**Kick-off: insect-sized flapping-wing flying robot**

Our customer is a university flight laboratory. It studies how small flyers steer and carry loads, and wants robots in its students' hands this season. We will build about 10 a year, by hand.

The robot must take off from a flat bench, hover, and roll and pitch on command. Heading need not be held. It carries 0.5 g of the laboratory's test payloads under its middle.

- **Size:** everything, moving wings included, stays inside a 65 mm circle. Height on the bench is at most 20 mm.
- **Mass:** at most 0.9 g without payload.
- **Supply:** power and control stay on the bench, and hair-thin wires may reach the robot. The laboratory owns four amplifier channels. Each gives a one-sided sine of up to 1925 V and 10 mA peak to peak.
- **Tracking:** infrared cameras follow 2 mm reflective balls. Their pattern must show the heading.
- **Duty:** 1000 s of flight in total before any moving part is replaced.
- **Knocks:** it must fly on after meeting the acrylic wall of the flight cell at 0.5 m/s.
- **Environment:** still, dry indoor air at 18 to 28 °C. The cell is interlocked, so bare live parts are allowed inside it.

**Cost:** at most 600 dollars of materials and outside work for each robot, with no tooling that ten robots would have to pay for. Assembly hours are the laboratory's own.

**Shop:** we have printers, small mills and a lathe, a fine laser, a press, a plating bench and a clean bench. Moulders, sheet-metal firms, circuit-board houses, foil and film merchants and wire suppliers are within a week's reach.

**Design reasoning**

## What has to be lifted

At the brief's limits the robot weighs 0.9 g and carries 0.5 g, so the wings must lift 1.4 g × 9.81 = 13.7 mN. Two wings would owe 6.9 mN each inside the 65 mm circle. Four owe 3.4 mN each, and four amplifier channels can drive them separately. I choose four equal modules in a cross. Each wing's centre of pressure lies 22.5 mm from the middle, so raising one wing by 0.5 mN and lowering its opposite by as much gives 22.5 µN·m of roll or pitch.

## A muscle that gives at the wall

Four modules share 0.9 g, which leaves 0.22 g for each. A 4 mm coreless motor alone is heavier than that. A piezoceramic strip suits the amplifiers, but it is brittle and the robot will hit walls. A rolled silicone actuator suits the voltage and yields when struck.

The strip has ten electrodes with nine 0.036 mm layers between them and a 0.023 mm skin on each side, 0.37 mm in all. About 51.7 mm of it is wound into a roll 5 mm long and about 5.8 mm across. At 1925 V the field pushes with about 0.7 N. The roll's own rate is 0.35 N/mm² × 0.37 × 51.7 / 5 = 1.34 N/mm, so it is also the return spring.

Each electrode stops 0.5 mm short of one end, which leaves 4 mm of overlap and, with the skins where turns meet, about 1.5 nF. Only that overlap pushes and the ends give way, so a blocked cap feels about 0.7 × 4 / 5 = 0.56 N. The current is 2π × 330 Hz × 1.5 nF × 1925 V = 6.0 mA peak to peak, or about 6.5 mA once the field thins the layers.

## Turning 0.78 mm into a wing stroke

Pins are out. Play of 0.02 mm on a lever under 1 mm loses more than a degree, and they would wear at hundreds of beats a second. Every pivot is polyimide film between stiff leaves.

The main linkage is a slider and crank with a 0.80 mm lever. A shorter lever sweeps further for the same push, but the roll feels the wing's inertia by the inverse square: 0.6 mm would raise that share 1.8 times. With 0.80 mm I estimate 0.49 g at the cap against 2.05 N/mm from roll and films, which would resonate near 324 Hz if the linkage were rigid. The beat is set at 330 Hz.

The cap travels from -0.19 to +0.59 mm about its rest and turns the wing through up to 58 degrees. Voltage only lengthens the roll, so the rocker is set 14 degrees back at rest. The films are then flat near mid-beat. The main ground film is 0.1 mm thick over a 1.5 mm gap and bends 29.5 degrees at most: 0.1 × 0.515 / (2 × 1.5) = 1.7% strain. With the wing's load I estimate 2.1%, or 53 MPa against a yield of 69 MPa, which the bench run must prove.

For the full beat I estimate a force amplitude of 0.32 N. The alternating half of the roll's 0.56 N is 0.28 N, which falls short. Before release the roll needs a strip about a seventh longer, with the resonance tuned again; the model doesn't have it yet.

Two guide linkages, above and below the axis, stop the cap from swaying. Their levers are 0.79 mm and their films 0.025 mm. Three phenolic tongues join the live cap to the linkages and insulate it. The main one is 0.4 mm thick, to stay stiff sideways under 0.7 N.

## A wing that pitches itself

A driven pitch axis would need four more channels. Instead the blade hangs from the spar on 0.025 mm polyimide with a 0.8 mm gap, and air and inertia turn it by up to 80 degrees each way. The hinge stiffness is 2500 × 14 × 0.025³ / (12 × 0.8) = 0.057 N·mm/rad, which returns the blade with 0.08 N·mm at 80 degrees.

The wing is one flat laminate: two aluminium spars, the film, two G10 vein frames and a 2 µm polyester membrane. The spars deepen from 0.10 mm at the tip to 0.38 mm near the root tab, where they bend most. A cranked G10 fork holds the wing straight out while the rocker is drawn back.

## Sheets the budget can carry

Thin carbon laminate would be stiffer, but special lay-ups in several thicknesses are dear for ten robots. Phenolic laminate is cheap, cuts on our laser and insulates, so it makes the airframe and the linkage leaves. G10 goes only where every beat bends the part hard: veins and root forks. Aluminium 7075 foil makes the spars and legs, and the caps that must conduct.

Almost every piece is therefore a flat laser cut, with no moulds. That asks for tabs in slots. In the airframe, slots have 0.06 mm of glue room across and 0.1 mm along, and tabs have rounded corners. Linkage plies are cut as cards, pressed with the film on pins, then cut free. The roll is laid up on the clean bench, cut and wound on a mandrel.

## An open box round the roll

The roll is wider than the 2.8 mm airframe and stands out through both sides. Side plates, decks, a bulkhead and a back plate form a box 9 mm high. The 6.5 × 7 mm side windows let the finished actuator in sideways. They also leave 0.54 mm between the live cap and the airframe at full travel. A phenolic strip behind the rear cap bridges the back plate's window, and its two pin holes vent the roll's bore.

Two centre crosses with bar frames join the modules, and two braces tie neighbouring outer ribs. Four aluminium legs stand under the lower cross. A phenolic strap between two opposite legs, 4.1 mm above the bench, carries the payload.

## Wires as thin as hair

Each cap gets its enamelled lead soldered on while it is bare, because the roll and its adhesive do not bear the iron. The moving lead has a free 13.5 mm loop behind the wing's sweep, and a sleeve on the side plate takes its pull. An upper plate joins the grounds. A lower one, with four arms, keeps the live lines apart. Markers, micro tubing and wire are bought. Six markers sit unevenly, so the cameras can tell the heading.

## Building and mending

1. Solder the leads to the caps, bond the rolls between them and test each actuator.
2. Press the wings and linkages.
3. Stand bulkhead and back plate in the lower deck, add the insulating strip and upper deck, and close with the side plates. Ribs and shelves follow.
4. Bring in the actuator from the side, and the tongues and linkages from the front. Glue the tongues' laps last, with each rocker at its rest.
5. Glue in the wings, then push the modules on to the crosses. Add braces, legs, connector plates, payload strap and markers, and solder the remaining wire ends.

The pieces are glued together. A worn wing or module is cut out and replaced.

## Where it stands against the brief

- **Circle of 65 mm:** met. The swept wings need 57.7 mm, and only the tether wires reach further.
- **Height of 20 mm:** met, 17.4 mm over the markers.
- **Mass of 0.9 g:** to be tested, about 0.75 g before wire and glue (0.81 g with the longer strip), which must be weighed.
- **Payload of 0.5 g:** to be tested. Before wire and glue it needs 1.25 g × 9.81 / 4 = 3.1 mN a wing (3.2 mN with the longer strip). My estimates for the full beat run from 2.8 to 4.0 mN, and the lower one would not carry it; if the longer strip doesn't lift enough, the wings need more span. Hung straight from the lower cross, the load would meet the live plate just beneath. It is therefore taped under the middle of the phenolic strap, about 2.5 mm below that plate's copper and below the tether wires that cross under it. There is room for a load 6 mm across and 3.8 mm high. In steel, 0.5 g at that width is 2.3 mm high, but bulkier payloads don't fit.
- **Take-off, hover, roll and pitch:** to be tested. I expect hover near 1.55 kV without payload.
- **Supply:** met, 1925 V and about 6.5 mA of the 10 mA allowed (7.4 mA with the longer strip) on each of four channels.
- **Tracking:** met, with 2 mm balls in an uneven pattern: on top, two on one module and one on each of the others.
- **Dry air at 18 to 28 °C, bare live parts:** to be tested. I estimate that the 0.54 mm of air at the live cap bears about 2.9 kV.
- **1000 s of flight:** missed, because of the moving leads; the other moving parts are to be tested. That is 330,000 beats. At the full beat, spars and vein crotches run near their estimated fatigue limits, the moving leads run past theirs, and one corner of each guide film may yield locally. Full voltage is for short manoeuvres, and one module runs 1000 s on the bench first, with a longer gap in the guide films. But hovering with the payload takes at least 3.1 / 4.0 = 78% of the full lift all the time, so before release the moving leads need finer copper, in enamel that still bears 1925 V, or a longer loop, sized by their strain at the full beat and with their own resonance kept well above 330 Hz; a longer loop must still clear the wing. The model doesn't have these changes yet: it still shows the present moving leads and guide films.
- **Wall at 0.5 m/s:** to be tested. The roll is soft, but the wings are the exposed part. The stress that a blow of 0.18 mJ, payload included, puts in spars and forks must be worked out.
- **600 dollars:** not costed. Flat sheet, one laser and no moulds serve it, but materials and outside work must be added up before release. Delivery this season isn't shown either.

Three more weak spots remain. The linkage's give puts the real peak near 290 Hz. There full voltage may drive the cap past its planned travel, where no stop would catch it, so frequency sweeps start at lower voltage, and the cap needs a stop before release. The moving lead is held to its cap by solder alone, and needs a drop of epoxy there too. The roll's nanotube electrodes are laid by hand, so each roll's force must be measured before it is built in.

design.py (build123d, millimetres) builds the pieces and their assembly, and ends with product, the parts list, where each made piece names the folder of its shop programs. Its other words: bodies: what moves as one, the first standing still; joins: how the copies of a body hold; joints: a tree, each at 0 in the pose drawn; loops: pins that close a linkage; springs: their two ends; order: each copy with the way it comes from, and how far; show: about six seconds of the product at work; yearly: how many are made in a year; spec: the ratings, loads, sizes and flows of such a product; drives: what moves each axis; tools: tool points with their payload; balances: it walks, flies, swims or balances; harnesses: wires and cables with their ends, holds and runs, cut to length. Part 1 of 2:

FILE: design.py
"""Insect-sized flyer: four equal modules, each a rolled elastomer actuator that flaps one wing through flexure linkages."""

import math
from collections import defaultdict
from types import SimpleNamespace

from build123d import *


# In a module x runs outward from the robot's centre, y across, and z up from the actuator's axis.
MODULES = 4
NUMBERS = range(1, MODULES + 1)
DIAGONAL = 180 / MODULES
ARMS = [(2 * n - 1) * DIAGONAL for n in NUMBERS]  # headings between the modules, where their leads run
AXIS_HEIGHT = 11

# Sheets
CARBON = "phenolic laminate"
FOIL = "aluminium 7075-T6"
STRONG_CARBON = "G10 laminate"
GLASS = "phenolic laminate"
POLYIMIDE = "polyimide film"  # Kapton HN, 2.5 GPa
POLYESTER = "PET"
ELASTOMER = "silicone"  # Elastosil P7670
PLATE = 0.16
PLY, ADHESIVE = 0.07, 0.012  # the sheet adhesive is tacked to a ply and cut with it
GLASS_SHEET = 0.13
MEMBRANE = 0.002
PLAY, END_PLAY = 0.06, 0.1  # glue room across and along a slot, half of it on each side of the tab
SLOT = PLATE + PLAY
LEAD_IN = 0.1  # radius on the corners that enter a slot

# Airframe
FRAME_FRONT, FRAME_REAR, HORN_X, WAIST_X = 12.55, 4.6, 4.15, 4.55
FRAME_HEIGHT, FRAME_END_HEIGHT, FRAME_WIDTH = 9, 8, 2.8
INSIDE = FRAME_WIDTH - 2 * PLATE
WINDOW_REAR, WINDOW_FRONT, WINDOW_HEIGHT = 5.2, 11.7, 7
TAB = 0.9
SLOT_LENGTH = TAB + END_PLAY
DECK_Z = 3.95
DECK_TOP = DECK_Z + PLATE / 2
DECK_MIDDLE, DECK_PITCH = 8.35, 2.3
DECK_WINDOW, DECK_BAR = 1.8, 0.5
RIBS_X = (DECK_MIDDLE - DECK_PITCH / 2, DECK_MIDDLE + DECK_PITCH / 2)
RIB_HEIGHT = FRAME_HEIGHT / 2 - DECK_TOP
CROWN = DECK_PITCH + SLOT
BULKHEAD_FACE = FRAME_FRONT - RIB_HEIGHT
BULKHEAD_SLOT_X = BULKHEAD_FACE - PLATE / 2
BULKHEAD_HEIGHT = 2 * DECK_Z - PLATE
BULKHEAD_TAB_PITCH, BULKHEAD_WINDOW, BULKHEAD_BAR = 2.65, 2, 0.4
SHELF_Z = 1.85
NOSE = 0.25  # the side plates' lug under the main transmission
BACK_HEIGHT, BACK_WINDOW = 7.4, (2, 3.8)
CROSS_Z = 2.45  # the notches that take the centre's bars

# Actuator
ROLL_DIAMETER, ROLL_LENGTH = 5.8, 5
ELECTRODES, LAYER, SKIN = 10, 0.036, 0.023  # nanotube films in the strip, and the silicone between and outside them
ELECTRODE_MARGIN = 0.5  # each electrode comes out at one end of the roll and stops this far short of the other
STRIP = (ELECTRODES - 1) * LAYER + 2 * SKIN
ROLL_QUARTERS = 15  # three and three quarter turns
ROLL_GAP = 0.01  # the turns cling to each other with no gap
ROLL_SEAM = 20  # degrees by which the strip's outer end lies above the middle
CAP_DIAMETER = 6
REAR_CAP_SHEET = 0.08
PIN_HOLE, PIN_PITCH = 0.4, 2.1  # two pins hold the rear cap in line with the insulator until the glue has set; their holes then vent the roll's bore
REAR_CAP_X = WINDOW_REAR + GLASS_SHEET
ROLL_X = REAR_CAP_X + REAR_CAP_SHEET
FRONT_CAP_X = ROLL_X + ROLL_LENGTH
CAP_FACE_X = FRONT_CAP_X + PLATE  # the live cap stays 0.54 from the airframe over the whole travel
TONGUE_WIDTH = 1.2
GUIDE_TONGUE_ROOT, SHOULDER = 1.6, 0.2  # the guides' tongues widen toward the cap, which they hold against sway
MAIN_TONGUE_ROOT = 1.8  # widens toward the cap, where its glued tenon takes the coupler's side pull
MAIN_TONGUE = 0.4
FLOAT = 0.05  # all round each tenon in the front cap, filled with epoxy where the tongue comes to lie
VOLTS, BEAT_HZ = 1925, 330
MODULUS, PERMITTIVITY = 0.35, 3 * 8.85e-12  # of the silicone, in N/mm2 and N/V2
FORCE = 0.25  # newtons
MEAN_TRAVEL, AMPLITUDE = 0.2, 0.39  # voltage only lengthens the roll, so it swings about a point ahead of its rest, in resonance with the wing
TRAVEL = [round(MEAN_TRAVEL + side * AMPLITUDE, 2) for side in (-1, 1)]

# Transmissions: a slider and crank of three flexures each
MAIN_COUPLER, INPUT_LEAF, BLOCK = 1.1, 0.75, 0.5
INPUT_FLEXURE, MAIN_FLEXURE = 0.25, 1.5
GUIDE_COUPLER, GUIDE_LEAF, GUIDE_CHEEK = 0.66, 0.885, 0.445
LONG_FLEXURE = 0.5  # where a guide's film turns furthest: at the rocker's pivot, and between coupler and rocker
SHORT_FLEXURE = 0.2  # at a guide's input, which turns only 11 degrees and must not give sideways
SETTING = 0.25  # each way: a tongue slides on its input leaf, and is glued there once the rocker stands at rest
FILM_MARGIN = 0.1  # the film ends short of its plies, which epoxy bonds to each other there
BOND_WIDTH = 0.5  # through a slot in the film the coupler's short plies bond to each other and cannot peel off
MAIN_BOND, GUIDE_BOND = (0.24, 0.1), (0.28, 0.14)  # that slot's middle from the input flexure, and its length
MAIN_WIDTH, GUIDE_WIDTH = 1.8, 2.2
GUIDE_NECK = 1.3  # a guide's input leaf, which passes through the bulkhead
MAIN_FILM = 0.075  # the main input film
PIVOT_FILM = 0.1  # the main ground film, stiff enough not to fold when the wing turns back
PIVOT_ROOT = 2.6  # that film widens toward the airframe, where it takes the side force of a metal-sparred wing
GUIDE_FILM = 0.025
MAIN_LAMINATE, PIVOT_LAMINATE, GUIDE_LAMINATE = (2 * (PLY + ADHESIVE) + film for film in (MAIN_FILM, PIVOT_FILM, GUIDE_FILM))
MAIN_REST = -0.19
GUIDE_REST, GUIDE_NOTCH = -0.15, 0.065
MAIN_X, GUIDE_X = 13.3, 13.05  # the rockers' pivots
MAIN_BLOCK = 0.55  # sets the lever that tunes roll and wing to the beat
GUIDE_BLOCK = 0.6
MAIN_LEVER = MAIN_BLOCK + (MAIN_LAMINATE + PIVOT_LAMINATE) / 2  # 1.25 rad of stroke a mm
GUIDE_LEVER = GUIDE_BLOCK + GUIDE_LAMINATE
STROKE_Y = -INSIDE / 2 + PIVOT_LAMINATE / 2
MAIN_INPUT_Y = STROKE_Y + MAIN_LEVER
GUIDE_INPUT_Z = SHELF_Z + PLATE / 2 + GUIDE_LAMINATE / 2 + GUIDE_LEVER
MAIN_TONGUE_Y = MAIN_INPUT_Y + (MAIN_LAMINATE + MAIN_TONGUE) / 2
GUIDE_TONGUE_Z = GUIDE_INPUT_Z - (GUIDE_LAMINATE + GLASS_SHEET) / 2
CHEEK_REACH = 1.55
FORK, PRONG, PRONG_END = 0.5, 0.25, 1.3
STROKE, PITCH_RANGE, MID_PITCH = 58, [-80, 80], 55  # degrees: the stroke from end to end, the pitch, and the pitch at midstroke

# Wing: span from the root of the hinge, height from the hinge line
WING_ROOT, WING_Y, WING_Z, SPAN, PRESSURE_X = 14.8, -0.8, -0.25, 14, 22.5
HINGE_FILM = 0.025
HINGE_GAP = 0.8
FILM_SKIRT, FILM_TOP = 0.1, 0.95
SPAR_ROOT, SPAR_TIP, SPAR_BLEND = 0.22, 0.1, 1
SPAR_HAUNCH, SPAR_KNEE, SPAR_KNEE_X = 0.38, 0.17, 7  # the metal spar is deeper toward its tab, where it bends most
SPAR_PLY = 0.1
WING_LAMINATE = 2 * (SPAR_PLY + ADHESIVE) + HINGE_FILM
SPAR_EDGE = HINGE_GAP / 2 + SPAR_ROOT
ROOT_TAB_START, ROOT_TAB_END, ROOT_TAB_TOE = 0.3, 1.05, 1.8
ROOT_TAB_TOP = MAIN_WIDTH / 2 - WING_Z
VEIN_PLY = 0.05
VEIN_BAR, VEIN_ANGLE = 0.12, 45
VEIN_EDGE = HINGE_GAP / 2 + VEIN_BAR
ROOT_VEIN, ROOT_KNEE = 0.3, 1.95
VEIN_TIPS = [(3.6, -5.3), (8.7, -5.5), (12.65, -3.2)]
VEIN_WIDTHS = [(0.25, 0.14), (0.18, 0.11), (0.18, 0.11)]  # at the root and at the tip
TRAILING_EDGE = [(6.5, -5.8), (10.9, -4.6), (13.5, -1.8)]  # half way from each vein's tip to the next
VEIN_FILLET, TIP_SPUR = 0.4, 0.35
CROTCH_FILLET = 0.12  # in the sharp angle between a slanted vein and the bar
BLADE_TOP = [(SPAN - VEIN_BAR / 2, -VEIN_EDGE - TIP_SPUR), (SPAN, -VEIN_EDGE), (SPAN, -HINGE_GAP / 2), (0, -HINGE_GAP / 2)]
LIFT, WHIP = 0.004, 0.06  # newtons at the centre of pressure: a wing's lift, and its inertia at the ends of the stroke

# Centre and legs
RING_OUTSIDE, RING_INSIDE, SPOKE, BAR, BAR_HEAD = 3.2, 2.4, 0.8, 0.35, 0.8
FOOT_X, LEG_ANGLE, LEG_WIDTH = 6.9, 30, 0.6
THIGH_WIDTH, KNEE_Z, THIGH_Z = 0.9, -7.3, -6.7
LEG_TAB_X, LEG_BACK_X, LEG_FRONT_X = 2, 1.2, 2.7
LEDGE_X, LEDGE_Z, LEDGE = 0.15, -3.9, 0.3
STRAP_WIDTH, STRAP_REACH = 2, 4.9  # the payload's strap, and how far it reaches from the middle
STRAP_STOP = FOOT_X - (THIGH_Z + AXIS_HEIGHT) * math.tan(math.radians(LEG_ANGLE)) - THIGH_WIDTH / 2 / math.cos(math.radians(LEG_ANGLE))  # a thigh's inner edge at its lower end
BRACE_WIDTH, BRACE_FOOT = 0.4, 0.7
MARKER, MARKER_ASIDE = 2, 1
MARKER_SEAT = 0.7
MARKER_PAD = 1

# Connector plates
BOARD = 0.4
GROUND_PLATE = 4.2
LIVE_PLATE, LIVE_ARM, LIVE_CORNER = 9.5, 2.4, 0.5
LIVE_WAIST = (LIVE_ARM / 2 + LIVE_CORNER) * math.sqrt(2) - LIVE_CORNER
LAND, GROUND_LAND_X, LIVE_LAND_X, TETHER_LAND_X = 0.8, 1.15, 3.85, 2.8  # live copper stays 1.5 from the metal legs

# Enamelled wire: free lengths, and the points by which the fitter leads it
WIRE, WIRE_AMPS = 0.1, 0.003  # 0.056 of copper in an enamel that bears 3 kV
SOLDER_Y, SOLDER_Z = 2.4, -0.7  # where a lead's tinned end lies on its cap
LEAD_RISE = 6  # degrees from level at which a wire leaves its land
SLEEVE, SLEEVE_BORE, SLEEVE_LENGTH = 0.5, 0.35, 1.8
LEAD_SLEEVE, GROUND_SLEEVE, TETHER_SLEEVE = (11.7, 3.9, -10), (4.65, 1.5, 170), (6, -3.85, 100)  # x, z, and degrees outward from upright
LIVE_LEAD, GROUND_LEAD = 15.5, 5.8
LEAD_LOOP, LEAD_LOOP_WAY = 13.5, [(10.4, 3, -3.6), (10.3, 5, -3.4), (11, 4.6, 0)]  # a U behind the wing's sweep keeps the copper under its fatigue limit in hover without payload
LIVE_LEAD_WAY = [(11.1, 1.7, 5.5), (9.8, 1.7, 4.2), (4.6, 1.8, 3.6), (4, 2.4, 0), (3.9, 3.4, -2.9)]
TETHER_MODULE = 2  # the tether leaves under this module
TETHER_TAILS, TETHER_GATHER = (7, 4, 8, 8.5), (-0.7, 1.3, 6)
RETURN_TAIL, RETURN_WAY = 11, [(-3.6, 2.6, 13.9), (-3, 3.8, 10), (-1.7, 4.3, 7.6)]
TETHER, TETHER_WAY, TETHER_END = 26, [(-2, 7.6, 6), (-2.4, 10.6, 0.3)], (-10.8, 26.5, 0.2)
GROUND_TAIL, GROUND_TETHER, GROUND_TETHER_END = 4.5, 23, (-4.5, -9.5, 8)  # both tethers go on from their ends to the amplifiers
GROUND_TAIL_WAY, GROUND_TETHER_WAY = (3.6, -1.7, 14.2), [(5, -2, 8), (2.9, -3.5, 4), (-1.1, -6, 2.6), (-3.6, -8.4, 5)]


def make_side_plate():
    with BuildPart() as part:
        with BuildSketch():
            with BuildLine():
                horn, sill, throat = CROSS_Z + PLATE + PLAY / 2, CROSS_Z - PLATE - PLAY / 2, FRAME_REAR + PLAY / 2
                upper = [(FRAME_FRONT + NOSE, MAIN_WIDTH / 2), (FRAME_FRONT, MAIN_WIDTH / 2), (FRAME_FRONT, FRAME_END_HEIGHT / 2),
                         (DECK_MIDDLE + CROWN / 2, FRAME_HEIGHT / 2), (DECK_MIDDLE - CROWN / 2, FRAME_HEIGHT / 2), (FRAME_REAR, FRAME_END_HEIGHT / 2),
                         (HORN_X, horn), (throat, horn), (throat, sill), (HORN_X, sill)]
                lower = [(x, -z) for x, z in upper]
                Polyline(*lower[::-1], *upper)
                ThreePointArc(upper[-1], (WAIST_X, 0), lower[-1])
            make_face()
            with Locations((WINDOW_REAR, 0)):
                Rectangle(WINDOW_FRONT - WINDOW_REAR, WINDOW_HEIGHT, align=(Align.MIN, Align.CENTER), mode=Mode.SUBTRACT)
            with Locations((WINDOW_REAR - PLATE, 0)):
                Rectangle(SLOT, BACK_HEIGHT + END_PLAY, align=(Align.MIN, Align.CENTER), mode=Mode.SUBTRACT)
            with Locations((DECK_MIDDLE, 0)):
                with GridLocations(DECK_PITCH, 2 * DECK_Z, 3, 2):
                    Rectangle(SLOT_LENGTH, SLOT, mode=Mode.SUBTRACT)
                with GridLocations(DECK_PITCH, FRAME_HEIGHT, 2, 2):
                    Rectangle(SLOT, 2 * RIB_HEIGHT, mode=Mode.SUBTRACT)
            with Locations((BULKHEAD_SLOT_X, 0)), GridLocations(0, BULKHEAD_TAB_PITCH, 1, 3):
                Rectangle(SLOT, SLOT_LENGTH, mode=Mode.SUBTRACT)
            with Locations((FRAME_FRONT, 0)), GridLocations(0, 2 * SHELF_Z, 1, 2):
                Rectangle(2 * RIB_HEIGHT, SLOT, mode=Mode.SUBTRACT)
        extrude(amount=PLATE)
    return part.part


def make_deck():
    """Top or bottom of the airframe: a ladder whose rungs lie under the cross ribs."""
    starts = [WINDOW_REAR, *(x + DECK_BAR / 2 for x in RIBS_X)]
    ends = [*(x - DECK_BAR / 2 for x in RIBS_X), WINDOW_FRONT]
    with BuildPart() as part:
        with BuildSketch():
            with Locations((FRAME_REAR, 0)):
                Rectangle(FRAME_FRONT - FRAME_REAR, INSIDE, align=(Align.MIN, Align.CENTER))
            with Locations((DECK_MIDDLE, 0)), GridLocations(DECK_PITCH, 0, 3, 1):
                RectangleRounded(TAB, FRAME_WIDTH, LEAD_IN)
            for start, end in zip(starts, ends):
                with Locations((start, 0)):
                    Rectangle(end - start, DECK_WINDOW, align=(Align.MIN, Align.CENTER), mode=Mode.SUBTRACT)
            with Locations((BULKHEAD_SLOT_X, 0), (WINDOW_REAR - PLATE / 2, 0)):
                Rectangle(SLOT, SLOT_LENGTH, mode=Mode.SUBTRACT)
        extrude(amount=PLATE)
    return part.part


def make_bulkhead():
    """Front of the airframe, with a window for each of the three tongues."""
    sill = SHELF_Z + BULKHEAD_BAR / 2
    with BuildPart() as part:
        with BuildSketch():
            Rectangle(INSIDE, BULKHEAD_HEIGHT)
            RectangleRounded(TAB, 2 * DECK_TOP, LEAD_IN)
            with GridLocations(0, BULKHEAD_TAB_PITCH, 1, 3):
                RectangleRounded(FRAME_WIDTH, TAB, LEAD_IN)
            Rectangle(BULKHEAD_WINDOW, 2 * SHELF_Z - BULKHEAD_BAR, mode=Mode.SUBTRACT)
            with GridLocations(0, WINDOW_HEIGHT / 2 + sill, 1, 2):
                Rectangle(BULKHEAD_WINDOW, WINDOW_HEIGHT / 2 - sill, mode=Mode.SUBTRACT)
        extrude(amount=PLATE)
    return part.part


def make_back_plate():
    """Takes the actuator's thrust into the side plates and the decks."""
    with BuildPart() as part:
        with BuildSketch():
            Rectangle(INSIDE, BULKHEAD_HEIGHT)
            RectangleRounded(TAB, 2 * DECK_TOP, LEAD_IN)
            RectangleRounded(FRAME_WIDTH, BACK_HEIGHT, LEAD_IN)
            Rectangle(*BACK_WINDOW, mode=Mode.SUBTRACT)
            with GridLocations(0, 2 * CROSS_Z - PLATE, 1, 2):
                Rectangle(SLOT_LENGTH, SLOT, mode=Mode.SUBTRACT)  # for the centre crosses' tabs
        extrude(amount=PLATE)
    return part.part


def strip(start, end, width, thickness):
    """A plain strip along x."""
    with BuildPart() as part:
        with BuildSketch(), Locations((start, 0)):
            Rectangle(end - start, width, align=(Align.MIN, Align.CENTER))
        extrude(amount=thickness)
    return part.part


def make_cross_rib():
    """The web of each of the airframe's six cross beams; the two at the front carry the guides."""
    return strip(0, RIB_HEIGHT, FRAME_WIDTH, PLATE)


def roll_quarters():
    """Inside radius and centre of each quarter turn of the roll, from the bore outward; the first starts straight under the axis."""
    rise = (STRIP + ROLL_GAP) / 4
    first = ROLL_DIAMETER / 2 - STRIP - (ROLL_QUARTERS - 2.5) * rise
    return [(first + k * rise, Vector(rise / 2, -rise / 2).rotate(Axis.Z, 90 * k + 90)) for k in range(ROLL_QUARTERS)]


# The field squeezes every layer, and the two skins where turns meet; half of that pressure pushes along the roll.
STRIP_LENGTH = sum(math.pi / 2 * (radius + STRIP / 2) for radius, _ in roll_quarters())
BLOCKED_FORCE = round(PERMITTIVITY / 2 * VOLTS**2 * STRIP_LENGTH * ((ELECTRODES - 1) / LAYER + 1 / (2 * SKIN)), 1)  # newtons
ROLL_RATE = round(MODULUS * STRIP * STRIP_LENGTH / ROLL_LENGTH, 2)  # N/mm


def make_roll():
    """The elastomer strip with its electrodes, wound in a spiral about y."""
    with BuildPart() as part:
        with BuildSketch(Plane.XZ):
            with BuildLine():
                inner, outer = ([CenterArc(centre, radius + wall, 90 * k - 90, 90) for k, (radius, centre) in enumerate(roll_quarters())] for wall in (0, STRIP))
                Line(inner[0] @ 0, outer[0] @ 0)
                Line(inner[-1] @ 1, outer[-1] @ 1)
            make_face()
        extrude(amount=ROLL_LENGTH / 2, both=True)
    return part.part


def make_front_cap():
    """A plain disc that carries force and current at the roll's moving end; the tongues' tenons fill its slots."""
    with BuildPart() as part:
        with BuildSketch():
            Circle(CAP_DIAMETER / 2)
            with GridLocations(0, 2 * GUIDE_TONGUE_Z, 1, 2):
                Rectangle(GUIDE_TONGUE_ROOT - 2 * (SHOULDER - FLOAT), GLASS_SHEET + 2 * FLOAT, mode=Mode.SUBTRACT)
            with Locations((MAIN_TONGUE_Y, 0)):
                Rectangle(MAIN_TONGUE + 2 * FLOAT, MAIN_TONGUE_ROOT - 2 * (SHOULDER - FLOAT), mode=Mode.SUBTRACT)
        extrude(amount=PLATE)
    return part.part


def make_rear_cap():
    """The grounded disc at the roll's fixed end."""
    with BuildPart() as part:
        with BuildSketch():
            Circle(CAP_DIAMETER / 2)
            with GridLocations(0, PIN_PITCH, 1, 2):
                Circle(PIN_HOLE / 2, mode=Mode.SUBTRACT)
        extrude(amount=REAR_CAP_SHEET)
    return part.part


def make_insulator():
    """Lines the back plate behind the rear cap; its ends fit between the side plates and the decks."""
    with BuildPart() as part:
        with BuildSketch():
            RectangleRounded(INSIDE - END_PLAY, BULKHEAD_HEIGHT - END_PLAY, LEAD_IN)
            with GridLocations(0, PIN_PITCH, 1, 2):
                Circle(PIN_HOLE / 2, mode=Mode.SUBTRACT)
        extrude(amount=GLASS_SHEET)
    return part.part


def link_angles(lever, coupler, travel):
    """Degrees by which coupler and rocker turn when a straight transmission is pushed so far."""
    reach = math.hypot(travel - coupler, lever)
    rocker = math.atan2(travel - coupler, lever) + math.acos((reach**2 + lever**2 - coupler**2) / (2 * reach * lever))
    return math.degrees(math.asin(lever * (1 - math.cos(rocker)) / coupler)), math.degrees(rocker)


# The pieces of a transmission have their origin on the rocker's flexure line.
ROCKER_START, ROCKER_END = MAIN_FLEXURE / 2, MAIN_FLEXURE / 2 + BLOCK
GUIDE_ROCKER_START, GUIDE_ROCKER_END = LONG_FLEXURE / 2, LONG_FLEXURE / 2 + GUIDE_CHEEK
INPUT_END, GUIDE_INPUT_END = -MAIN_COUPLER - INPUT_FLEXURE / 2, -GUIDE_COUPLER - SHORT_FLEXURE / 2
INPUT_START, GUIDE_INPUT_START = INPUT_END - INPUT_LEAF, GUIDE_INPUT_END - GUIDE_LEAF

# At rest the transmissions are drawn back, so that they are straight near the middle of the beat.
# Their films: thickness, width, start and end of the first link, then the gap, turn and length of each further one.
MAIN_COUPLER_TILT, MAIN_ROCKER_TILT = link_angles(MAIN_LEVER, MAIN_COUPLER, MAIN_REST)
COUPLER_TILT, ROCKER_TILT = link_angles(GUIDE_LEVER, GUIDE_COUPLER, GUIDE_REST)
MAIN_GRIP, GUIDE_GRIP = BLOCK - FILM_MARGIN, GUIDE_CHEEK - FILM_MARGIN
MAIN_INPUT_RUN = (MAIN_FILM, MAIN_WIDTH, INPUT_START + FILM_MARGIN, INPUT_END,
                  (INPUT_FLEXURE, MAIN_COUPLER_TILT, MAIN_COUPLER - (INPUT_FLEXURE + MAIN_FLEXURE) / 2), (MAIN_FLEXURE, MAIN_ROCKER_TILT - MAIN_COUPLER_TILT, MAIN_GRIP))
MAIN_GROUND_RUN = (PIVOT_FILM, PIVOT_ROOT, BULKHEAD_FACE - MAIN_X + FILM_MARGIN, -MAIN_FLEXURE / 2, (MAIN_FLEXURE, MAIN_ROCKER_TILT, MAIN_GRIP))
GUIDE_INPUT_RUN = (GUIDE_FILM, GUIDE_WIDTH, GUIDE_INPUT_START + FILM_MARGIN, GUIDE_INPUT_END,
                   (SHORT_FLEXURE, COUPLER_TILT, GUIDE_COUPLER - (SHORT_FLEXURE + LONG_FLEXURE) / 2), (LONG_FLEXURE, ROCKER_TILT - COUPLER_TILT, GUIDE_GRIP))
GUIDE_GROUND_RUN = (GUIDE_FILM, GUIDE_WIDTH, BULKHEAD_FACE - GUIDE_X + FILM_MARGIN, -LONG_FLEXURE / 2, (LONG_FLEXURE, ROCKER_TILT, GUIDE_GRIP))


def tenoned(start, leaf_start, root, thickness):
    """A tongue, whose tenon enters the front cap until its shoulders bear on the cap's face."""
    side = [(start, root / 2), (leaf_start + INPUT_LEAF - SETTING, TONGUE_WIDTH / 2)]
    with BuildPart() as part:
        with BuildSketch():
            Polygon(*((x, -y) for x, y in side), *side[::-1], align=None)
            with Locations((start, 0)):
                RectangleRounded(2 * PLATE, root - 2 * SHOULDER, LEAD_IN / 2)
        extrude(amount=thickness)
    return part.part


def make_main_tongue():
    """Pushes the transmission and insulates it from the live cap."""
    return tenoned(CAP_FACE_X - MAIN_X - MAIN_REST, INPUT_START, MAIN_TONGUE_ROOT, MAIN_TONGUE)


def make_guide_tongue():
    return tenoned(CAP_FACE_X - GUIDE_X - GUIDE_REST, GUIDE_INPUT_START, GUIDE_TONGUE_ROOT, GLASS_SHEET)


def make_main_input_leaf():
    return strip(INPUT_START, INPUT_END, MAIN_WIDTH, PLY)


def make_guide_input_leaf():
    return strip(GUIDE_INPUT_START, GUIDE_INPUT_END, GUIDE_NECK, PLY)


def make_main_coupler_leaf():
    return strip(-MAIN_COUPLER + INPUT_FLEXURE / 2, -MAIN_FLEXURE / 2, MAIN_WIDTH, PLY)


def make_guide_coupler_leaf():
    return strip(-GUIDE_COUPLER + SHORT_FLEXURE / 2, -LONG_FLEXURE / 2, GUIDE_WIDTH, PLY)


def make_main_ground_leaf():
    """Lies on the side plate between the shelves, and butts on the bulkhead."""
    with BuildPart() as part:
        with BuildSketch(), Locations((BULKHEAD_FACE - MAIN_X, 0)):
            RectangleRounded(MAIN_X - BULKHEAD_FACE - MAIN_FLEXURE / 2, 2 * SHELF_Z - PLATE - END_PLAY, LEAD_IN, align=(Align.MIN, Align.CENTER))
        extrude(amount=PLY)
    return part.part


def make_guide_ground_leaf():
    return strip(BULKHEAD_FACE - GUIDE_X, -LONG_FLEXURE / 2, GUIDE_WIDTH, PLY)


def make_main_cheek():
    """A ply of the main rocker, with the nose that holds the root fork."""
    chin = MAIN_WIDTH / 2 - FORK
    with BuildPart() as part:
        with BuildSketch():
            Polygon((ROCKER_START, -MAIN_WIDTH / 2), (ROCKER_END, -MAIN_WIDTH / 2), (ROCKER_END, chin), (CHEEK_REACH, chin),
                    (CHEEK_REACH, MAIN_WIDTH / 2), (ROCKER_START, MAIN_WIDTH / 2), align=None)
        extrude(amount=PLY)
    return part.part


def make_guide_cheek():
    return strip(GUIDE_ROCKER_START, GUIDE_ROCKER_END, GUIDE_WIDTH, PLY)


def slotted(film, thickness, coupler, middle, length, tilt=0):
    """An input film with its bond slot, square to the coupler."""
    with BuildPart() as part:
        add(film)
        with Locations(Pos(-coupler, 0, thickness / 2) * Rot(0, -tilt, 0) * Pos(middle, 0, 0)):
            Box(length, BOND_WIDTH, 2 * thickness, mode=Mode.SUBTRACT)
    return part.part


def bent_film(thickness, width, start, end, *links):
    """A film as it sits at rest: straight inside its links, and sprung through the gaps. Free, it is flat."""
    with BuildPart() as part:
        with BuildSketch(Plane.XZ):
            with BuildLine():
                straight = Line((start, thickness / 2), (end, thickness / 2))
                for gap, turn, length in links:
                    arc = JernArc(straight @ 1, straight % 1, gap / math.radians(abs(turn)), turn)
                    straight = Line(arc @ 1, arc @ 1 + (arc % 1) * length)
            trace(line_width=thickness)
        extrude(amount=width / 2, both=True)
    return part.part


def make_main_input_film():
    """Runs from the input leaves through the coupler into the rocker, and bends in the two gaps."""
    return slotted(bent_film(*MAIN_INPUT_RUN), MAIN_FILM, MAIN_COUPLER, *MAIN_BOND, MAIN_COUPLER_TILT)


def tapered(film):
    """The main ground film, which narrows across its gap to the rocker's width."""
    side = [(BULKHEAD_FACE - MAIN_X, PIVOT_ROOT / 2), (-MAIN_FLEXURE / 2, PIVOT_ROOT / 2), (ROCKER_START, MAIN_WIDTH / 2), (ROCKER_END, MAIN_WIDTH / 2)]
    with BuildPart() as part:
        add(film)
        with BuildSketch():
            Polygon(*((x, -y) for x, y in side), *side[::-1], align=None)
        extrude(amount=MAIN_LEVER, both=True, mode=Mode.INTERSECT)
    return part.part


def make_main_ground_film():
    return tapered(bent_film(*MAIN_GROUND_RUN))


def necked(film, tilt=0):
    """A guide's input film, slotted, and as narrow as its leaf until it is inside the coupler."""
    with BuildPart() as part:
        add(slotted(film, GUIDE_FILM, GUIDE_COUPLER, *GUIDE_BOND, tilt))
        with Locations(Pos(-GUIDE_COUPLER, 0, GUIDE_FILM / 2) * Rot(0, -tilt, 0) * Pos(SHORT_FLEXURE / 2 + FILM_MARGIN, 0, 0)):
            with GridLocations(0, GUIDE_NECK + GUIDE_WIDTH, 1, 2):
                Box(GUIDE_LEAF + GUIDE_COUPLER, GUIDE_WIDTH, GUIDE_LEVER, align=(Align.MAX, Align.CENTER, Align.CENTER), mode=Mode.SUBTRACT)
    return part.part


def make_guide_input_film():
    return necked(bent_film(*GUIDE_INPUT_RUN), COUPLER_TILT)


def make_guide_ground_film():
    return bent_film(*GUIDE_GROUND_RUN)


def make_main_block():
    """Holds the two laminates a lever apart, and leaves room above it for the root fork."""
    with BuildPart() as part:
        with BuildSketch(), Locations((ROCKER_START, -MAIN_WIDTH / 2)):
            Rectangle(BLOCK, MAIN_WIDTH - FORK, align=Align.MIN)
        extrude(amount=MAIN_BLOCK)
    return part.part


def make_guide_block():
    return strip(GUIDE_ROCKER_START + GUIDE_NOTCH, GUIDE_ROCKER_END, GUIDE_WIDTH, GUIDE_BLOCK)


def make_root_fork():
    """Its shank lies between the rocker's cheeks, and its shoulder on their ends. It is cranked, so that the wing in its slot points straight out at rest."""
    pivot, flank = Vector(MAIN_X - WING_ROOT, STROKE_Y - WING_Y), WING_LAMINATE / 2 + FLOAT + PRONG
    near, far = PIVOT_LAMINATE / 2, PIVOT_LAMINATE / 2 + MAIN_BLOCK
    shank = [(CHEEK_REACH, far), (ROCKER_START, far), (ROCKER_START, near), (CHEEK_REACH, near), (CHEEK_REACH, -near)]
    with BuildPart() as part:
        with BuildSketch():
            Polygon(*(pivot + Vector(corner).rotate(Axis.Z, -MAIN_ROCKER_TILT) for corner in shank),
                    (ROOT_TAB_START - PRONG, -flank), (PRONG_END, -flank), (PRONG_END, flank), align=None)
            with Locations((ROOT_TAB_START, 0)):
                Rectangle(PRONG_END, WING_LAMINATE + 2 * FLOAT, align=(Align.MIN, Align.CENTER), mode=Mode.SUBTRACT)
        extrude(amount=FORK)
    return part.part


def spar_sketch():
    """The wing's tapered leading edge, with its root tab."""
    knee, toe = (SPAR_KNEE_X, HINGE_GAP / 2 + SPAR_KNEE), (ROOT_TAB_TOE, HINGE_GAP / 2 + SPAR_HAUNCH)
    with BuildSketch() as sketch:
        Polygon((0, HINGE_GAP / 2), (SPAN, HINGE_GAP / 2), (SPAN, HINGE_GAP / 2 + SPAR_TIP), knee, toe, (ROOT_TAB_END, ROOT_TAB_TOP),
                (ROOT_TAB_START, ROOT_TAB_TOP), (ROOT_TAB_START, SPAR_EDGE), (0, SPAR_EDGE), align=None)
        fillet(sketch.vertices().sort_by_distance(toe)[0], SPAR_BLEND)
    return sketch.sketch


def make_spar():
    with BuildPart() as part:
        extrude(spar_sketch(), amount=SPAR_PLY)
    return part.part


def vein_corners():
    """The four corners of each vein: down its inner edge to the tip, and up its outer edge."""
    across = Vector(0, 0.5).rotate(Axis.Z, -VEIN_ANGLE)

    def root(tip, depth):
        return Vector(tip.X + (depth + tip.Y) / math.tan(math.radians(VEIN_ANGLE)), -depth)

    return [[root(tip - across * wide, depth), tip - across * narrow, tip + across * narrow, root(tip + across * wide, depth)]
            for tip, (wide, narrow), depth in zip(map(Vector, VEIN_TIPS), VEIN_WIDTHS, (ROOT_KNEE, VEIN_EDGE, VEIN_EDGE))]


def vein_sketch():
    """The bar under the hinge, with the root vein and two slanted ones, which taper to their tips."""
    first, second, third = vein_corners()
    with BuildSketch() as sketch:
        Polygon(*BLADE_TOP, *first, (ROOT_VEIN, -VEIN_EDGE), *second, *third, (SPAN - TIP_SPUR, -VEIN_EDGE), align=None)
        roots = sketch.vertices().filter_by(lambda v: abs(v.Y + VEIN_EDGE) < 1e-6).sort_by(Axis.X)
        fillet([roots[0], roots[1], roots[3], roots[5]], VEIN_FILLET)
        fillet([sketch.vertices().sort_by_distance(vein[-1])[0] for vein in (second, third)], CROTCH_FILLET)
    return sketch.sketch


def make_vein_frame():
    with BuildPart() as part:
        extrude(vein_sketch(), amount=VEIN_PLY)
    return part.part


def make_hinge_film():
    """The wing's middle layer: it bends in the gap under the spar, and runs on between the plies of every vein."""
    with BuildPart() as part:
        with BuildSketch():
            add([spar_sketch(), vein_sketch()])
            Rectangle(SPAN, HINGE_GAP, align=(Align.MIN, Align.CENTER))
            with Locations((SPAN / 2, -VEIN_EDGE)):
                Rectangle(SPAN - VEIN_BAR, FILM_SKIRT, align=(Align.CENTER, Align.MAX))
            with Locations((0, FILM_TOP)):
                Rectangle(SPAN, MAIN_WIDTH, align=(Align.CENTER, Align.MIN), mode=Mode.SUBTRACT)
        extrude(amount=HINGE_FILM)
    return part.part


def make_membrane():
    first, second, third = vein_corners()
    with BuildPart() as part:
        with BuildSketch():
            with BuildLine():
                rims = [Polyline(*BLADE_TOP, *first[:3]), Line(*second[1:3]), Line(*third[1:3])]
                for before, middle, after in zip(rims, TRAILING_EDGE, rims[1:] + rims[:1]):
                    ThreePointArc(before @ 1, middle, after @ 0)
            make_face()
        extrude(amount=MEMBRANE)
    return part.part


def make_centre_cross():
    """A ring with four spokes, whose heads enter the modules' notches and stop on their back plates; the slots take the legs."""
    with BuildPart() as part:
        with BuildSketch():
            Circle(RING_OUTSIDE / 2)
            with PolarLocations(FRAME_REAR, MODULES):
                Rectangle(FRAME_REAR, SPOKE, align=(Align.MAX, Align.CENTER))
                Rectangle(BAR_HEAD, FRAME_WIDTH, align=(Align.MAX, Align.CENTER))
                RectangleRounded(2 * (WINDOW_REAR - PLATE - FRAME_REAR), INSIDE - END_PLAY, 2 * LEAD_IN)
                RectangleRounded(2 * (WINDOW_REAR - FRAME_REAR) - PLAY, TAB, LEAD_IN / 2)
            Circle(RING_INSIDE / 2, mode=Mode.SUBTRACT)
            with PolarLocations(LEG_TAB_X, MODULES):
                Rectangle(SLOT_LENGTH, SLOT, mode=Mode.SUBTRACT)
        extrude(amount=PLATE)
    return part.part


def make_bar_frame():
    """The four connecting bars that tie each module to its neighbours, cut as one."""
    corner = (FRAME_REAR - BAR_HEAD / 2, FRAME_WIDTH / 2 - BAR)
    with BuildPart() as part:
        with BuildSketch():
            with PolarLocations(FRAME_REAR, MODULES):
                Rectangle(BAR_HEAD, FRAME_WIDTH, align=(Align.MAX, Align.CENTER))
            with PolarLocations(sum(corner) / math.sqrt(2), MODULES, DIAGONAL):
                Rectangle(BAR, math.dist(corner, corner[::-1]))
        extrude(amount=PLATE)
    return part.part


def make_brace():
    """Ties the outer ribs of two neighbouring modules."""
    corner = (RIBS_X[1], FRAME_WIDTH / 2 - BRACE_FOOT / 2)
    with BuildPart() as part:
        with BuildSketch():
            with PolarLocations(RIBS_X[1], 2, angular_range=180):
                Rectangle(BRACE_FOOT, FRAME_WIDTH)
            with PolarLocations(sum(corner) / math.sqrt(2), 1, DIAGONAL):
                Rectangle(BRACE_WIDTH, math.dist(corner, corner[::-1]))
        extrude(amount=PLATE)
    return part.part


def make_leg():
    """A flat leg with a tab for the lower cross, and a ledge and shoulder that take the live plate from below."""
    top, shoulder = -CROSS_Z, LIVE_WAIST + END_PLAY

    def edge(z, side):
        half = (THIGH_WIDTH if z > KNEE_Z else LEG_WIDTH) / 2 / math.cos(math.radians(LEG_ANGLE))
        return FOOT_X - (z + AXIS_HEIGHT) * math.tan(math.radians(LEG_ANGLE)) + side * half, z

    with BuildPart() as part:
        with BuildSketch():
            Polygon(*(edge(z, -1) for z in (LEDGE_Z - BOARD, THIGH_Z, KNEE_Z, -AXIS_HEIGHT)), *(edge(z, 1) for z in (-AXIS_HEIGHT, KNEE_Z, THIGH_Z, LEDGE_Z)),
                    (LEG_FRONT_X, top), (LEG_BACK_X, top), (LEG_BACK_X, LEDGE_Z + LEDGE), (LEDGE_X, LEDGE_Z + LEDGE), (LEDGE_X, LEDGE_Z),
                    (shoulder, LEDGE_Z), (shoulder, LEDGE_Z - BOARD), align=None)
            with Locations((LEG_TAB_X, top)):
                RectangleRounded(TAB, 2 * PLATE, LEAD_IN)
        extrude(amount=PLATE)
    return part.part


def make_payload_strap():
    """Bridges two opposite legs below the live plate. Its slots slide up the legs until their ends bear on the thighs; the payload is taped under its middle."""
    with BuildPart() as part:
        with BuildSketch():
            Rectangle(2 * STRAP_REACH, STRAP_WIDTH)
            with GridLocations(2 * STRAP_REACH, 0, 2, 1):
                Rectangle(2 * (STRAP_REACH - STRAP_STOP), SLOT, mode=Mode.SUBTRACT)
        extrude(amount=PLATE)
    return part.part


def make_ground_plate():
    with BuildPart() as part:
        with BuildSketch():
            Circle(GROUND_PLATE / 2)
        extrude(amount=BOARD)
    return part.part


def make_live_plate():
    with BuildPart() as part:
        with BuildSketch() as sketch:
            Rectangle(LIVE_PLATE, LIVE_ARM)
            Rectangle(LIVE_ARM, LIVE_PLATE)
            fillet(sketch.vertices(), LIVE_CORNER)
        extrude(amount=BOARD)
    return part.part


def make_marker_pad():
    """Gives a marker a face to stand on, over a cross rib."""
    return strip(-MARKER_PAD / 2, MARKER_PAD / 2, FRAME_WIDTH, PLY)


def make_marker():
    """A reflective ball, standing on the flat by which it is glued."""
    with BuildPart() as part:
        with Locations((0, 0, MARKER_SEAT)):
            Sphere(MARKER / 2)
        split(bisect_by=Plane.XY)
    return part.part


def make_lead_sleeve():
    with BuildPart() as part:
        Cylinder(SLEEVE / 2, SLEEVE_LENGTH)
        Hole(SLEEVE_BORE / 2)
    return part.part


# Where each copy lies, what it moves with, what it is glued to, and when it goes in
places, bodies = defaultdict(list), defaultdict(list, frame=[])
joins, joints, loops, springs, drives = [], [], [], [], []
CENTRE = Pos(0, 0, AXIS_HEIGHT)
ON_EDGE = Rot(90, 0, 0)  # a sheet in a module's side view; its thickness runs toward -y
ACROSS = Location(Plane.YZ)  # a sheet square to the actuator; its thickness runs outward
UPRIGHT = Rot(0, -90, 0)  # a strip standing on its end; its thickness runs inward
OVER = Rot(180, 0, 0)
UP, DOWN = [0, 0, 1], [0, 0, -1]
MODULE_PLACES = [CENTRE * Rot(0, 0, 360 / MODULES * k) for k in range(MODULES)]


def add_copy(piece, place, body="frame"):
    places[piece].append(place)
    bodies[body].append(name := f"{piece}-{len(places[piece])}")
    return name


def glue(copy, *others):
    joins.extend([copy, other, "glue"] for other in others)


def point(place, x=0, y=0, z=0):
    return [round(v, 4) for v in (place * Pos(x, y, z)).position]


def way(place, x=0, y=0, z=0):
    return [round(b - a, 4) for a, b in zip(point(place), point(place, x, y, z))]


def step(copies, direction, travel=3):
    return {"put": copies, "from": direction, "travel": travel}


def hinge(name, on, moves, at, axis, film, **more):
    joints.append({"name": name, "type": "hinge", "on": on, "moves": moves, "at": at, "axis": axis, "flexes": film, **more})


def add_airframe(module):
    """Twelve plates, tabbed and glued, with the insulator shut in between them. Gives its copies by role, the upper before the lower, and the steps."""
    sides = [add_copy("Side plate", module * Pos(0, y, 0) * ON_EDGE) for y in (-INSIDE / 2, FRAME_WIDTH / 2)]
    bulkhead = add_copy("Bulkhead", module * Pos(BULKHEAD_FACE - PLATE, 0, 0) * ACROSS)
    back = add_copy("Back plate", module * Pos(WINDOW_REAR - PLATE, 0, 0) * ACROSS)
    insulator = add_copy("Insulator", module * Pos(WINDOW_REAR, 0, 0) * ACROSS)
    glue(bulkhead, *sides)
    glue(back, insulator, *sides)
    frame, last = SimpleNamespace(sides=sides, back=back, insulator=insulator, decks=[], outer_ribs=[], shelves=[]), []
    for half in (module, module * OVER):
        deck = add_copy("Deck", half * Pos(0, 0, DECK_TOP - PLATE))
        ribs = [add_copy("Cross rib", half * Pos(x + PLATE / 2, 0, DECK_TOP) * UPRIGHT) for x in RIBS_X]
        shelf = add_copy("Cross rib", half * Pos(BULKHEAD_FACE, 0, SHELF_Z - PLATE / 2))
        glue(deck, bulkhead, back, *sides, *ribs)
        glue(shelf, bulkhead)  # ribs and shelves also get a drop of glue in the side plates' notches
        frame.decks.append(deck)
        frame.outer_ribs.append(ribs[1])
        frame.shelves.append(shelf)
        last.append(step(ribs, way(half, z=1)))
    return frame, [{"put": [frame.decks[1]]}, step([bulkhead, back], UP), step([insulator], way(module, y=1), 5), step([frame.decks[0]], UP),
                   step([sides[0]], way(module, y=-1)), step([sides[1]], way(module, y=1)), *last, step(frame.shelves, way(module, x=1))]

def add_actuator(module, n):
    """The roll between its caps. Conductive adhesive bonds it to both while a V-block holds their rims in line, and it is its own return spring.
    Each cap gets its lead while it is still bare. Gives the caps and the group."""
    slider = f"slider {n}"
    rear = add_copy("Rear cap", module * Pos(REAR_CAP_X, 0, 0) * ACROSS)
    roll = add_copy("Roll", module * Pos(ROLL_X + ROLL_LENGTH / 2, 0, 0) * Rot(-90 * (ROLL_QUARTERS + 1) - ROLL_SEAM, 0, 0) * Rot(0, 0, 90))
    front = add_copy("Front cap", module * Pos(FRONT_CAP_X, 0, 0) * ACROSS, slider)
    glue(rear, roll)
    glue(front, roll)
    # The roll is drawn at its free length, as it is glued in; let go, the drawn-back films stretch it by 0.07
    springs.append({"copy": roll, "from": ["frame", point(module, ROLL_X)], "to": [slider, point(module, FRONT_CAP_X)], "rate": ROLL_RATE})
    # The slide has no guideway and no stops: the three transmissions guide the cap, and the voltage bounds its travel
    joints.append({"name": f"actuator {n}", "type": "slide", "on": "frame", "moves": slider, "at": point(module, FRONT_CAP_X), "axis": way(module, x=1),
                   "range": TRAVEL, "flexes": roll})
    drives.append({"joint": f"actuator {n}", "by": [roll, front], "rated": FORCE, "peak": BLOCKED_FORCE, "speed": round(2 * math.pi * BEAT_HZ * AMPLITUDE)})
    live_cap = {"group": f"live cap {n}", "steps": [{"put": [front]}]}
    return rear, front, {"group": f"actuator {n}", "steps": [live_cap, {"put": [rear]}, *(step([copy], way(module, x=1)) for copy in (roll, f"@live cap {n}"))]}


def swing(rest, *angles):
    """The range, in whole degrees from its rest, of a flexure that takes these angles."""
    return [math.floor(min(angles) - rest), math.ceil(max(angles) - rest)]


def add_transmission(kind, name, at, slider):
    """Two laminates of ply, film and ply on a block. The plies of one face go on together, as one card on pins, and are cut free after pressing.
    at: the flexure between coupler and rocker when straight, with z toward the ground laminate. Gives the tongue, the outer ground leaf, the inner cheeks and the group."""
    coupler, rocker = f"{name} coupler", f"{name} rocker"
    lever, spacer, pusher, rest = (MAIN_LEVER, MAIN_BLOCK, MAIN_TONGUE, MAIN_REST) if kind == "Main" else (GUIDE_LEVER, GUIDE_BLOCK, GLASS_SHEET, GUIDE_REST)
    length, laminate = (MAIN_COUPLER, MAIN_LAMINATE) if kind == "Main" else (GUIDE_COUPLER, GUIDE_LAMINATE)
    input_film, ground_film = (MAIN_FILM, PIVOT_FILM) if kind == "Main" else (GUIDE_FILM, GUIDE_FILM)
    coupler_tilt, rocker_tilt = link_angles(lever, length, rest)
    links = {"frame": at, slider: at * Pos(rest, 0, 0), coupler: at * Pos(rest - length, 0, 0) * Rot(0, -coupler_tilt, 0) * Pos(length, 0, 0),
             rocker: at * Pos(0, 0, lever) * Rot(0, -rocker_tilt, 0) * Pos(0, 0, -lever)}

    def add_layer(piece, body, z, thickness=PLY):
        return add_copy(f"{kind} {piece}", links[body] * Pos(0, 0, z - thickness / 2), body)

    block = add_layer("block", rocker, (laminate + spacer) / 2, spacer)
    layers = {"input": (0, 1, input_film, [("input leaf", slider), ("coupler leaf", coupler), ("cheek", rocker)]),
              "ground": (lever, -1, ground_film, [("ground leaf", "frame"), ("cheek", rocker)])}
    films, outer, inner, steps = {}, {}, {}, []
    for side, (z, inward, film, plies) in layers.items():
        ply_z = (film + PLY) / 2 + ADHESIVE
        films[side] = add_layer(f"{side} film", plies[0][1], z, film)
        outer[side] = [add_layer(piece, body, z - inward * ply_z) for piece, body in plies]
        inner[side] = [add_layer(piece, body, z + inward * ply_z) for piece, body in plies]
        glue(films[side], *outer[side], *inner[side])
        for pair in zip(inner[side], outer[side]):
            glue(*pair)
        glue(inner[side][-1], block)
        lay_up = [{"put": [films[side]]}]
        for face, card, toward in (("outer", outer[side], -inward), ("inner", inner[side], inward)):
            steps.append({"group": f"{name} {side} {face} card", "steps": [{"put": card[:1]}, *(step([ply], way(at, z=toward)) for ply in card[1:])]})
            lay_up.append(step([f"@{name} {side} {face} card"], way(at, z=toward)))
        steps.append({"group": f"{name} {side}", "steps": lay_up})
    # A guide's tongue lies between the two laminates, which keeps its slot inside the cap's rim.
    lap, tongue_z = (outer, MAIN_INPUT_Y - MAIN_TONGUE_Y) if kind == "Main" else (inner, GUIDE_INPUT_Z - GUIDE_TONGUE_Z)
    tongue = add_layer("tongue", slider, tongue_z, pusher)
    glue(tongue, lap["input"][0])
    steps += [{"put": [block]}, step([f"@{name} input"], way(at, z=-1)), step([f"@{name} ground"], way(at, z=1))]
    poses = [link_angles(lever, length, rest + travel) for travel in (0, *TRAVEL)]
    axis = way(at, y=-1)
    hinge(name, "frame", rocker, point(at, z=lever), axis, films["ground"], range=swing(*(turn for _, turn in poses)))
    hinge(f"{name} link", rocker, coupler, point(links[rocker]), axis, films["input"], range=swing(*(tilt - turn for tilt, turn in poses)))
    loops.append({"between": [coupler, slider], "at": point(at, rest - length), "axis": axis})  # no pin: the input film is glued into both and bends here too
    return tongue, outer["ground"][0], [inner["input"][-1], inner["ground"][-1]], {"group": name, "steps": steps}


def add_wing(module, n, rocker):
    """Spars, hinge film, vein frames and membrane in one laminate, laid up on pins. Gives the two spars and the group."""
    at, blade = module * Pos(WING_ROOT, WING_Y, WING_Z) * ON_EDGE, f"wing {n}"
    film = add_copy("Hinge film", at * Pos(0, 0, -HINGE_FILM / 2), blade)
    steps, spars, veins = [{"put": [film]}], [], []
    core = HINGE_FILM / 2 + ADHESIVE
    for side in (-1, 1):
        spars.append(add_copy("Spar", at * Pos(0, 0, side * (core + SPAR_PLY / 2) - SPAR_PLY / 2), rocker))
        veins.append(add_copy("Vein frame", at * Pos(0, 0, side * (core + VEIN_PLY / 2) - VEIN_PLY / 2), blade))
        glue(film, spars[-1], veins[-1])
        steps += [step([half_card], way(at, z=side)) for half_card in (spars[-1], veins[-1])]
    membrane = add_copy("Membrane", at * Pos(0, 0, -core - VEIN_PLY - ADHESIVE - MEMBRANE), blade)
    glue(veins[0], membrane)
    hinge(f"pitch {n}", rocker, blade, point(at, SPAN / 2), way(at, x=1), film, range=PITCH_RANGE, holds_by="load")  # air and inertia turn the blade, and the film returns it
    return spars, {"group": blade, "steps": [*steps, step([membrane], way(at, z=-1))]}


def add_module(module, n):
    """Airframe, the actuator through its side window, and from the front the tongues, two guides, main transmission and wing.
    Gives the airframe's copies and the group."""
    frame, steps = add_airframe(module)
    rear, front, actuator = add_actuator(module, n)
    tongues, linkages = [], []
    guide, main = Pos(GUIDE_X, 0, -GUIDE_INPUT_Z), Pos(MAIN_X, MAIN_INPUT_Y, 0) * ON_EDGE
    for kind, name, at, seat in (("Guide", f"upper guide {n}", OVER * guide, frame.shelves[0]), ("Guide", f"lower guide {n}", guide, frame.shelves[1]),
                                 ("Main", f"stroke {n}", main, frame.sides[0])):
        tongue, ground, cheeks, group = add_transmission(kind, name, module * at, f"slider {n}")
        tongues.append(tongue)
        glue(ground, seat)
        linkages += [group, step([f"@{name}"], way(module, x=1), 5)]
    glue(front, *tongues)
    glue(rear, frame.insulator)
    # The tongues' laps are glued last, with each rocker at its rest.
    steps += [actuator, step([f"@actuator {n}"], way(module, y=1), 8), step(tongues, way(module, x=1), 5), *linkages]
    # The root fork is glued into the main transmission on the bench, where it stops on the block.
    rocker = f"stroke {n} rocker"
    fork = add_copy("Root fork", module * Pos(WING_ROOT, WING_Y, MAIN_WIDTH / 2 - FORK), rocker)
    group["steps"].append(step([fork], UP))
    spars, wing = add_wing(module, n, rocker)
    glue(fork, *cheeks, *spars)
    return frame, {"group": f"module {n}", "steps": [*steps, wing, step([f"@wing {n}"], way(module, x=1), 5)]}


def add_cross(name, level):
    """A centre cross with its bar frame, which fill the modules' notches together. Gives the cross and the steps."""
    cross = add_copy("Centre cross", level * Pos(0, 0, CROSS_Z - PLATE))
    bars = add_copy("Bar frame", level * Pos(0, 0, CROSS_Z))
    glue(cross, bars, *(frame.back for frame in frames))  # the heads also get a drop of glue in the notches
    return cross, {"group": name, "steps": [{"put": [cross]}, step([bars], way(level, z=1))]}


def add_sleeve(k, side, x, z, lean):
    """A sleeve on the outside of a side plate. Gives the hold for its wire."""
    seat = MODULE_PLACES[k] * Pos(x, side * (FRAME_WIDTH + SLEEVE) / 2, z) * Rot(0, lean, 0)
    glue(sleeve := add_copy("Lead sleeve", seat), frames[k].sides[side > 0])
    return {"by": sleeve, "at": point(seat), "along": way(seat, z=1)}


def add_marker(k, seat, carrier):
    glue(marker := add_copy("Marker", MODULE_PLACES[k] * seat), carrier)
    return marker


frames, module_groups = zip(*(add_module(place, n) for n, place in enumerate(MODULE_PLACES, 1)))
upper_cross, upper_group = add_cross("upper cross", CENTRE)
lower_cross, lower_group = add_cross("lower cross", CENTRE * OVER)
upper_brace = add_copy("Brace", MODULE_PLACES[0] * Pos(0, 0, FRAME_HEIGHT / 2))
lower_brace = add_copy("Brace", MODULE_PLACES[2] * Pos(0, 0, -FRAME_HEIGHT / 2 - PLATE))
legs = [add_copy("Leg", module * Pos(0, PLATE / 2, 0) * ON_EDGE) for module in MODULE_PLACES]
ground_plate = add_copy("Ground plate", CENTRE * Pos(0, 0, CROSS_Z) * Rot(0, 0, DIAGONAL))
live_plate = add_copy("Live plate", CENTRE * Pos(0, 0, LEDGE_Z - BOARD) * Rot(0, 0, DIAGONAL))
payload_strap = add_copy("Payload strap", CENTRE * Pos(0, 0, THIGH_Z - PLATE))
glue(upper_brace, *(frame.outer_ribs[0] for frame in frames[:2]))
glue(lower_brace, *(frame.outer_ribs[1] for frame in frames[2:]))
glue(upper_cross, ground_plate)
glue(lower_cross, *legs)
glue(live_plate, *legs)
glue(payload_strap, legs[0], legs[2])
lead_holds = [add_sleeve(k, 1, *LEAD_SLEEVE) for k in range(MODULES)]
ground_hold, tether_hold = add_sleeve(0, -1, *GROUND_SLEEVE), add_sleeve(TETHER_MODULE - 1, 1, *TETHER_SLEEVE)

# The markers lie unevenly on purpose, so that the cameras can tell the robot's heading.
pads = [add_copy("Marker pad", module * Pos(RIBS_X[1], 0, FRAME_HEIGHT / 2)) for module in MODULE_PLACES[2:]]
for pad, frame in zip(pads, frames[2:]):
    glue(pad, frame.outer_ribs[0])
top_markers = [
    add_marker(0, Pos(RIBS_X[1], -MARKER_ASIDE, FRAME_HEIGHT / 2 + PLATE), upper_brace),
    add_marker(1, Pos(BULKHEAD_FACE, -MARKER_ASIDE / 2, DECK_TOP), frames[1].decks[0]),
    add_marker(1, Pos((FRAME_REAR + WINDOW_REAR) / 2, 0, DECK_TOP), frames[1].decks[0]),
    add_marker(2, Pos(RIBS_X[1] + MARKER_PAD / 4, MARKER_ASIDE, FRAME_HEIGHT / 2 + PLY), pads[0]),
    add_marker(3, Pos(RIBS_X[1], -MARKER_ASIDE, FRAME_HEIGHT / 2 + PLY), pads[1]),
]
low_marker = add_marker(0, Pos(RIBS_X[0], FRAME_WIDTH / 2, -DECK_TOP - RIB_HEIGHT / 2) * Rot(-90, 0, 0), frames[0].sides[1])

order = [
    *module_groups, upper_group, lower_group,
    {"put": ["@module 1"]},
    *(step([group], way(MODULE_PLACES[0], x=-1)) for group in ("@upper cross", "@lower cross")),
    *(step([f"@module {n}"], way(module, x=1), 5) for n, module in enumerate(MODULE_PLACES[1:], 2)),
    step([upper_brace, ground_plate, *pads], UP, 5), step([lower_brace], DOWN), *(step([leg], DOWN, 5) for leg in legs), step([live_plate], DOWN, 8), step([payload_strap], DOWN, 5),
    step([hold["by"] for hold in (*lead_holds, ground_hold)], UP, 5), step([tether_hold["by"]], DOWN), step(top_markers, UP), step([low_marker], DOWN),
]


# Supply: four bench amplifiers, each a one-sided sine of up to 1925 V at 330 Hz, 6.5 mA peak to peak; current limit, discharge and stop button are theirs.
# HV1 to HV4: tether, live plate, live lead, front cap, the roll's five odd electrodes. GND: its five even ones, rear cap, ground lead, ground plate, tether.
# There are no sensors, encoders or brakes on board: cameras follow the markers.
def hair_wire(net, first, last, amps=WIRE_AMPS):
    """One enamelled wire, which has no jacket."""
    return {"kind": f"red enamelled wire AWG43, {net}", "d": WIRE, "from": first, "to": last, "amps": amps}


def cap_end(cap, module, x, out):
    """A lead's tinned end is soldered flat on the free face of a cap, near its rim, before roll and adhesive go on: they do not bear the iron's heat."""
    return {"on": cap, "by": "solder", "at": point(module, x, SOLDER_Y, SOLDER_Z), "out": out}


def land_end(plate, number, heading, side=1):
    """A wire's end on a connector plate, above it or below."""
    return {"board": plate, "ref": f"J{number}", "out": way(Rot(0, 0, heading) * Rot(0, -side * LEAD_RISE, 0), x=1)}


harnesses = []
for n, module, hold, arm in zip(NUMBERS, MODULE_PLACES, lead_holds, ARMS):
    live_end = cap_end(f"Front cap-{n}", module, CAP_FACE_X + WIRE / 2, DOWN)
    ground_end = cap_end(f"Rear cap-{n}", module, REAR_CAP_X - WIRE / 2, UP)
    harnesses += [
        {"name": f"Live lead {n}", "after": live_end["on"], "holds": {"sleeve": {**hold, "after": hold["by"]}},
         "ends": {"cap": live_end, "plate": {**land_end(live_plate, n, arm), "after": hold["by"]}},
         "runs": [["cap", LEAD_LOOP, *(point(module, *p) for p in LEAD_LOOP_WAY), "sleeve"],
                  {"via": ["sleeve", LIVE_LEAD, *(point(module, *p) for p in LIVE_LEAD_WAY), "plate"], "dressed": True}],
         "cables": [hair_wire(f"HV{n}", "plate", "cap")]},
        {"name": f"Ground lead {n}", "after": ground_end["on"], "ends": {"cap": ground_end, "plate": {**land_end(ground_plate, n, arm), "after": ground_plate}},
         "runs": [["cap", GROUND_LEAD, "plate"]], "cables": [hair_wire("GND", "cap", "plate")]},
    ]
harnesses += [
    {"name": "Tether", "holds": {"sleeve": tether_hold},
     "ends": {"bench": {"by": "open", "at": TETHER_END, "out": [0.5, -0.85, 0]}, "return": land_end(ground_plate, MODULES + 2, ARMS[1]),
              **{f"land{n}": land_end(live_plate, n + MODULES, arm if n == TETHER_MODULE else arm + 180, -1) for n, arm in zip(NUMBERS, ARMS)}},
     "runs": [*([f"land{n}", tail, *([] if n == TETHER_MODULE else [TETHER_GATHER]), "sleeve"] for n, tail in zip(NUMBERS, TETHER_TAILS)),
              ["return", RETURN_TAIL, *RETURN_WAY, "sleeve"], {"via": ["sleeve", TETHER, *TETHER_WAY, "bench"], "dressed": True}],
     "cables": [*(hair_wire(f"HV{n}", "bench", f"land{n}") for n in NUMBERS), hair_wire("GND", "bench", "return", MODULES * WIRE_AMPS)]},
    {"name": "Ground tether", "holds": {"sleeve": ground_hold},
     "ends": {"bench": {"by": "open", "at": GROUND_TETHER_END, "out": [0.2, 0.3, -0.9]}, "plate": land_end(ground_plate, MODULES + 1, -DIAGONAL / 2)},
     "runs": [["plate", GROUND_TAIL, GROUND_TAIL_WAY, "sleeve", GROUND_TETHER, *GROUND_TETHER_WAY, "bench"]],
     "cables": [hair_wire("GND", "bench", "plate", MODULES * WIRE_AMPS)]},
]


def beat(*shares):
    return [{"move": {f"{joint} {n}": round(share * value, 3) for n, share in enumerate(shares, 1) for joint, value in (("actuator", travel), ("pitch", pitch))},
             "seconds": 0.25, "steady": True} for travel, pitch in ((MEAN_TRAVEL, MID_PITCH), (TRAVEL[1], 0), (MEAN_TRAVEL, -MID_PITCH), (TRAVEL[0], 0))]


def made(material, finish, names, **more):
    return {name: {"folder": name.lower().replace(" ", "_"), "material": material, "finish": finish, **more} for name in names}


def copies(name, piece):
    return [place * piece for place in places[name]]
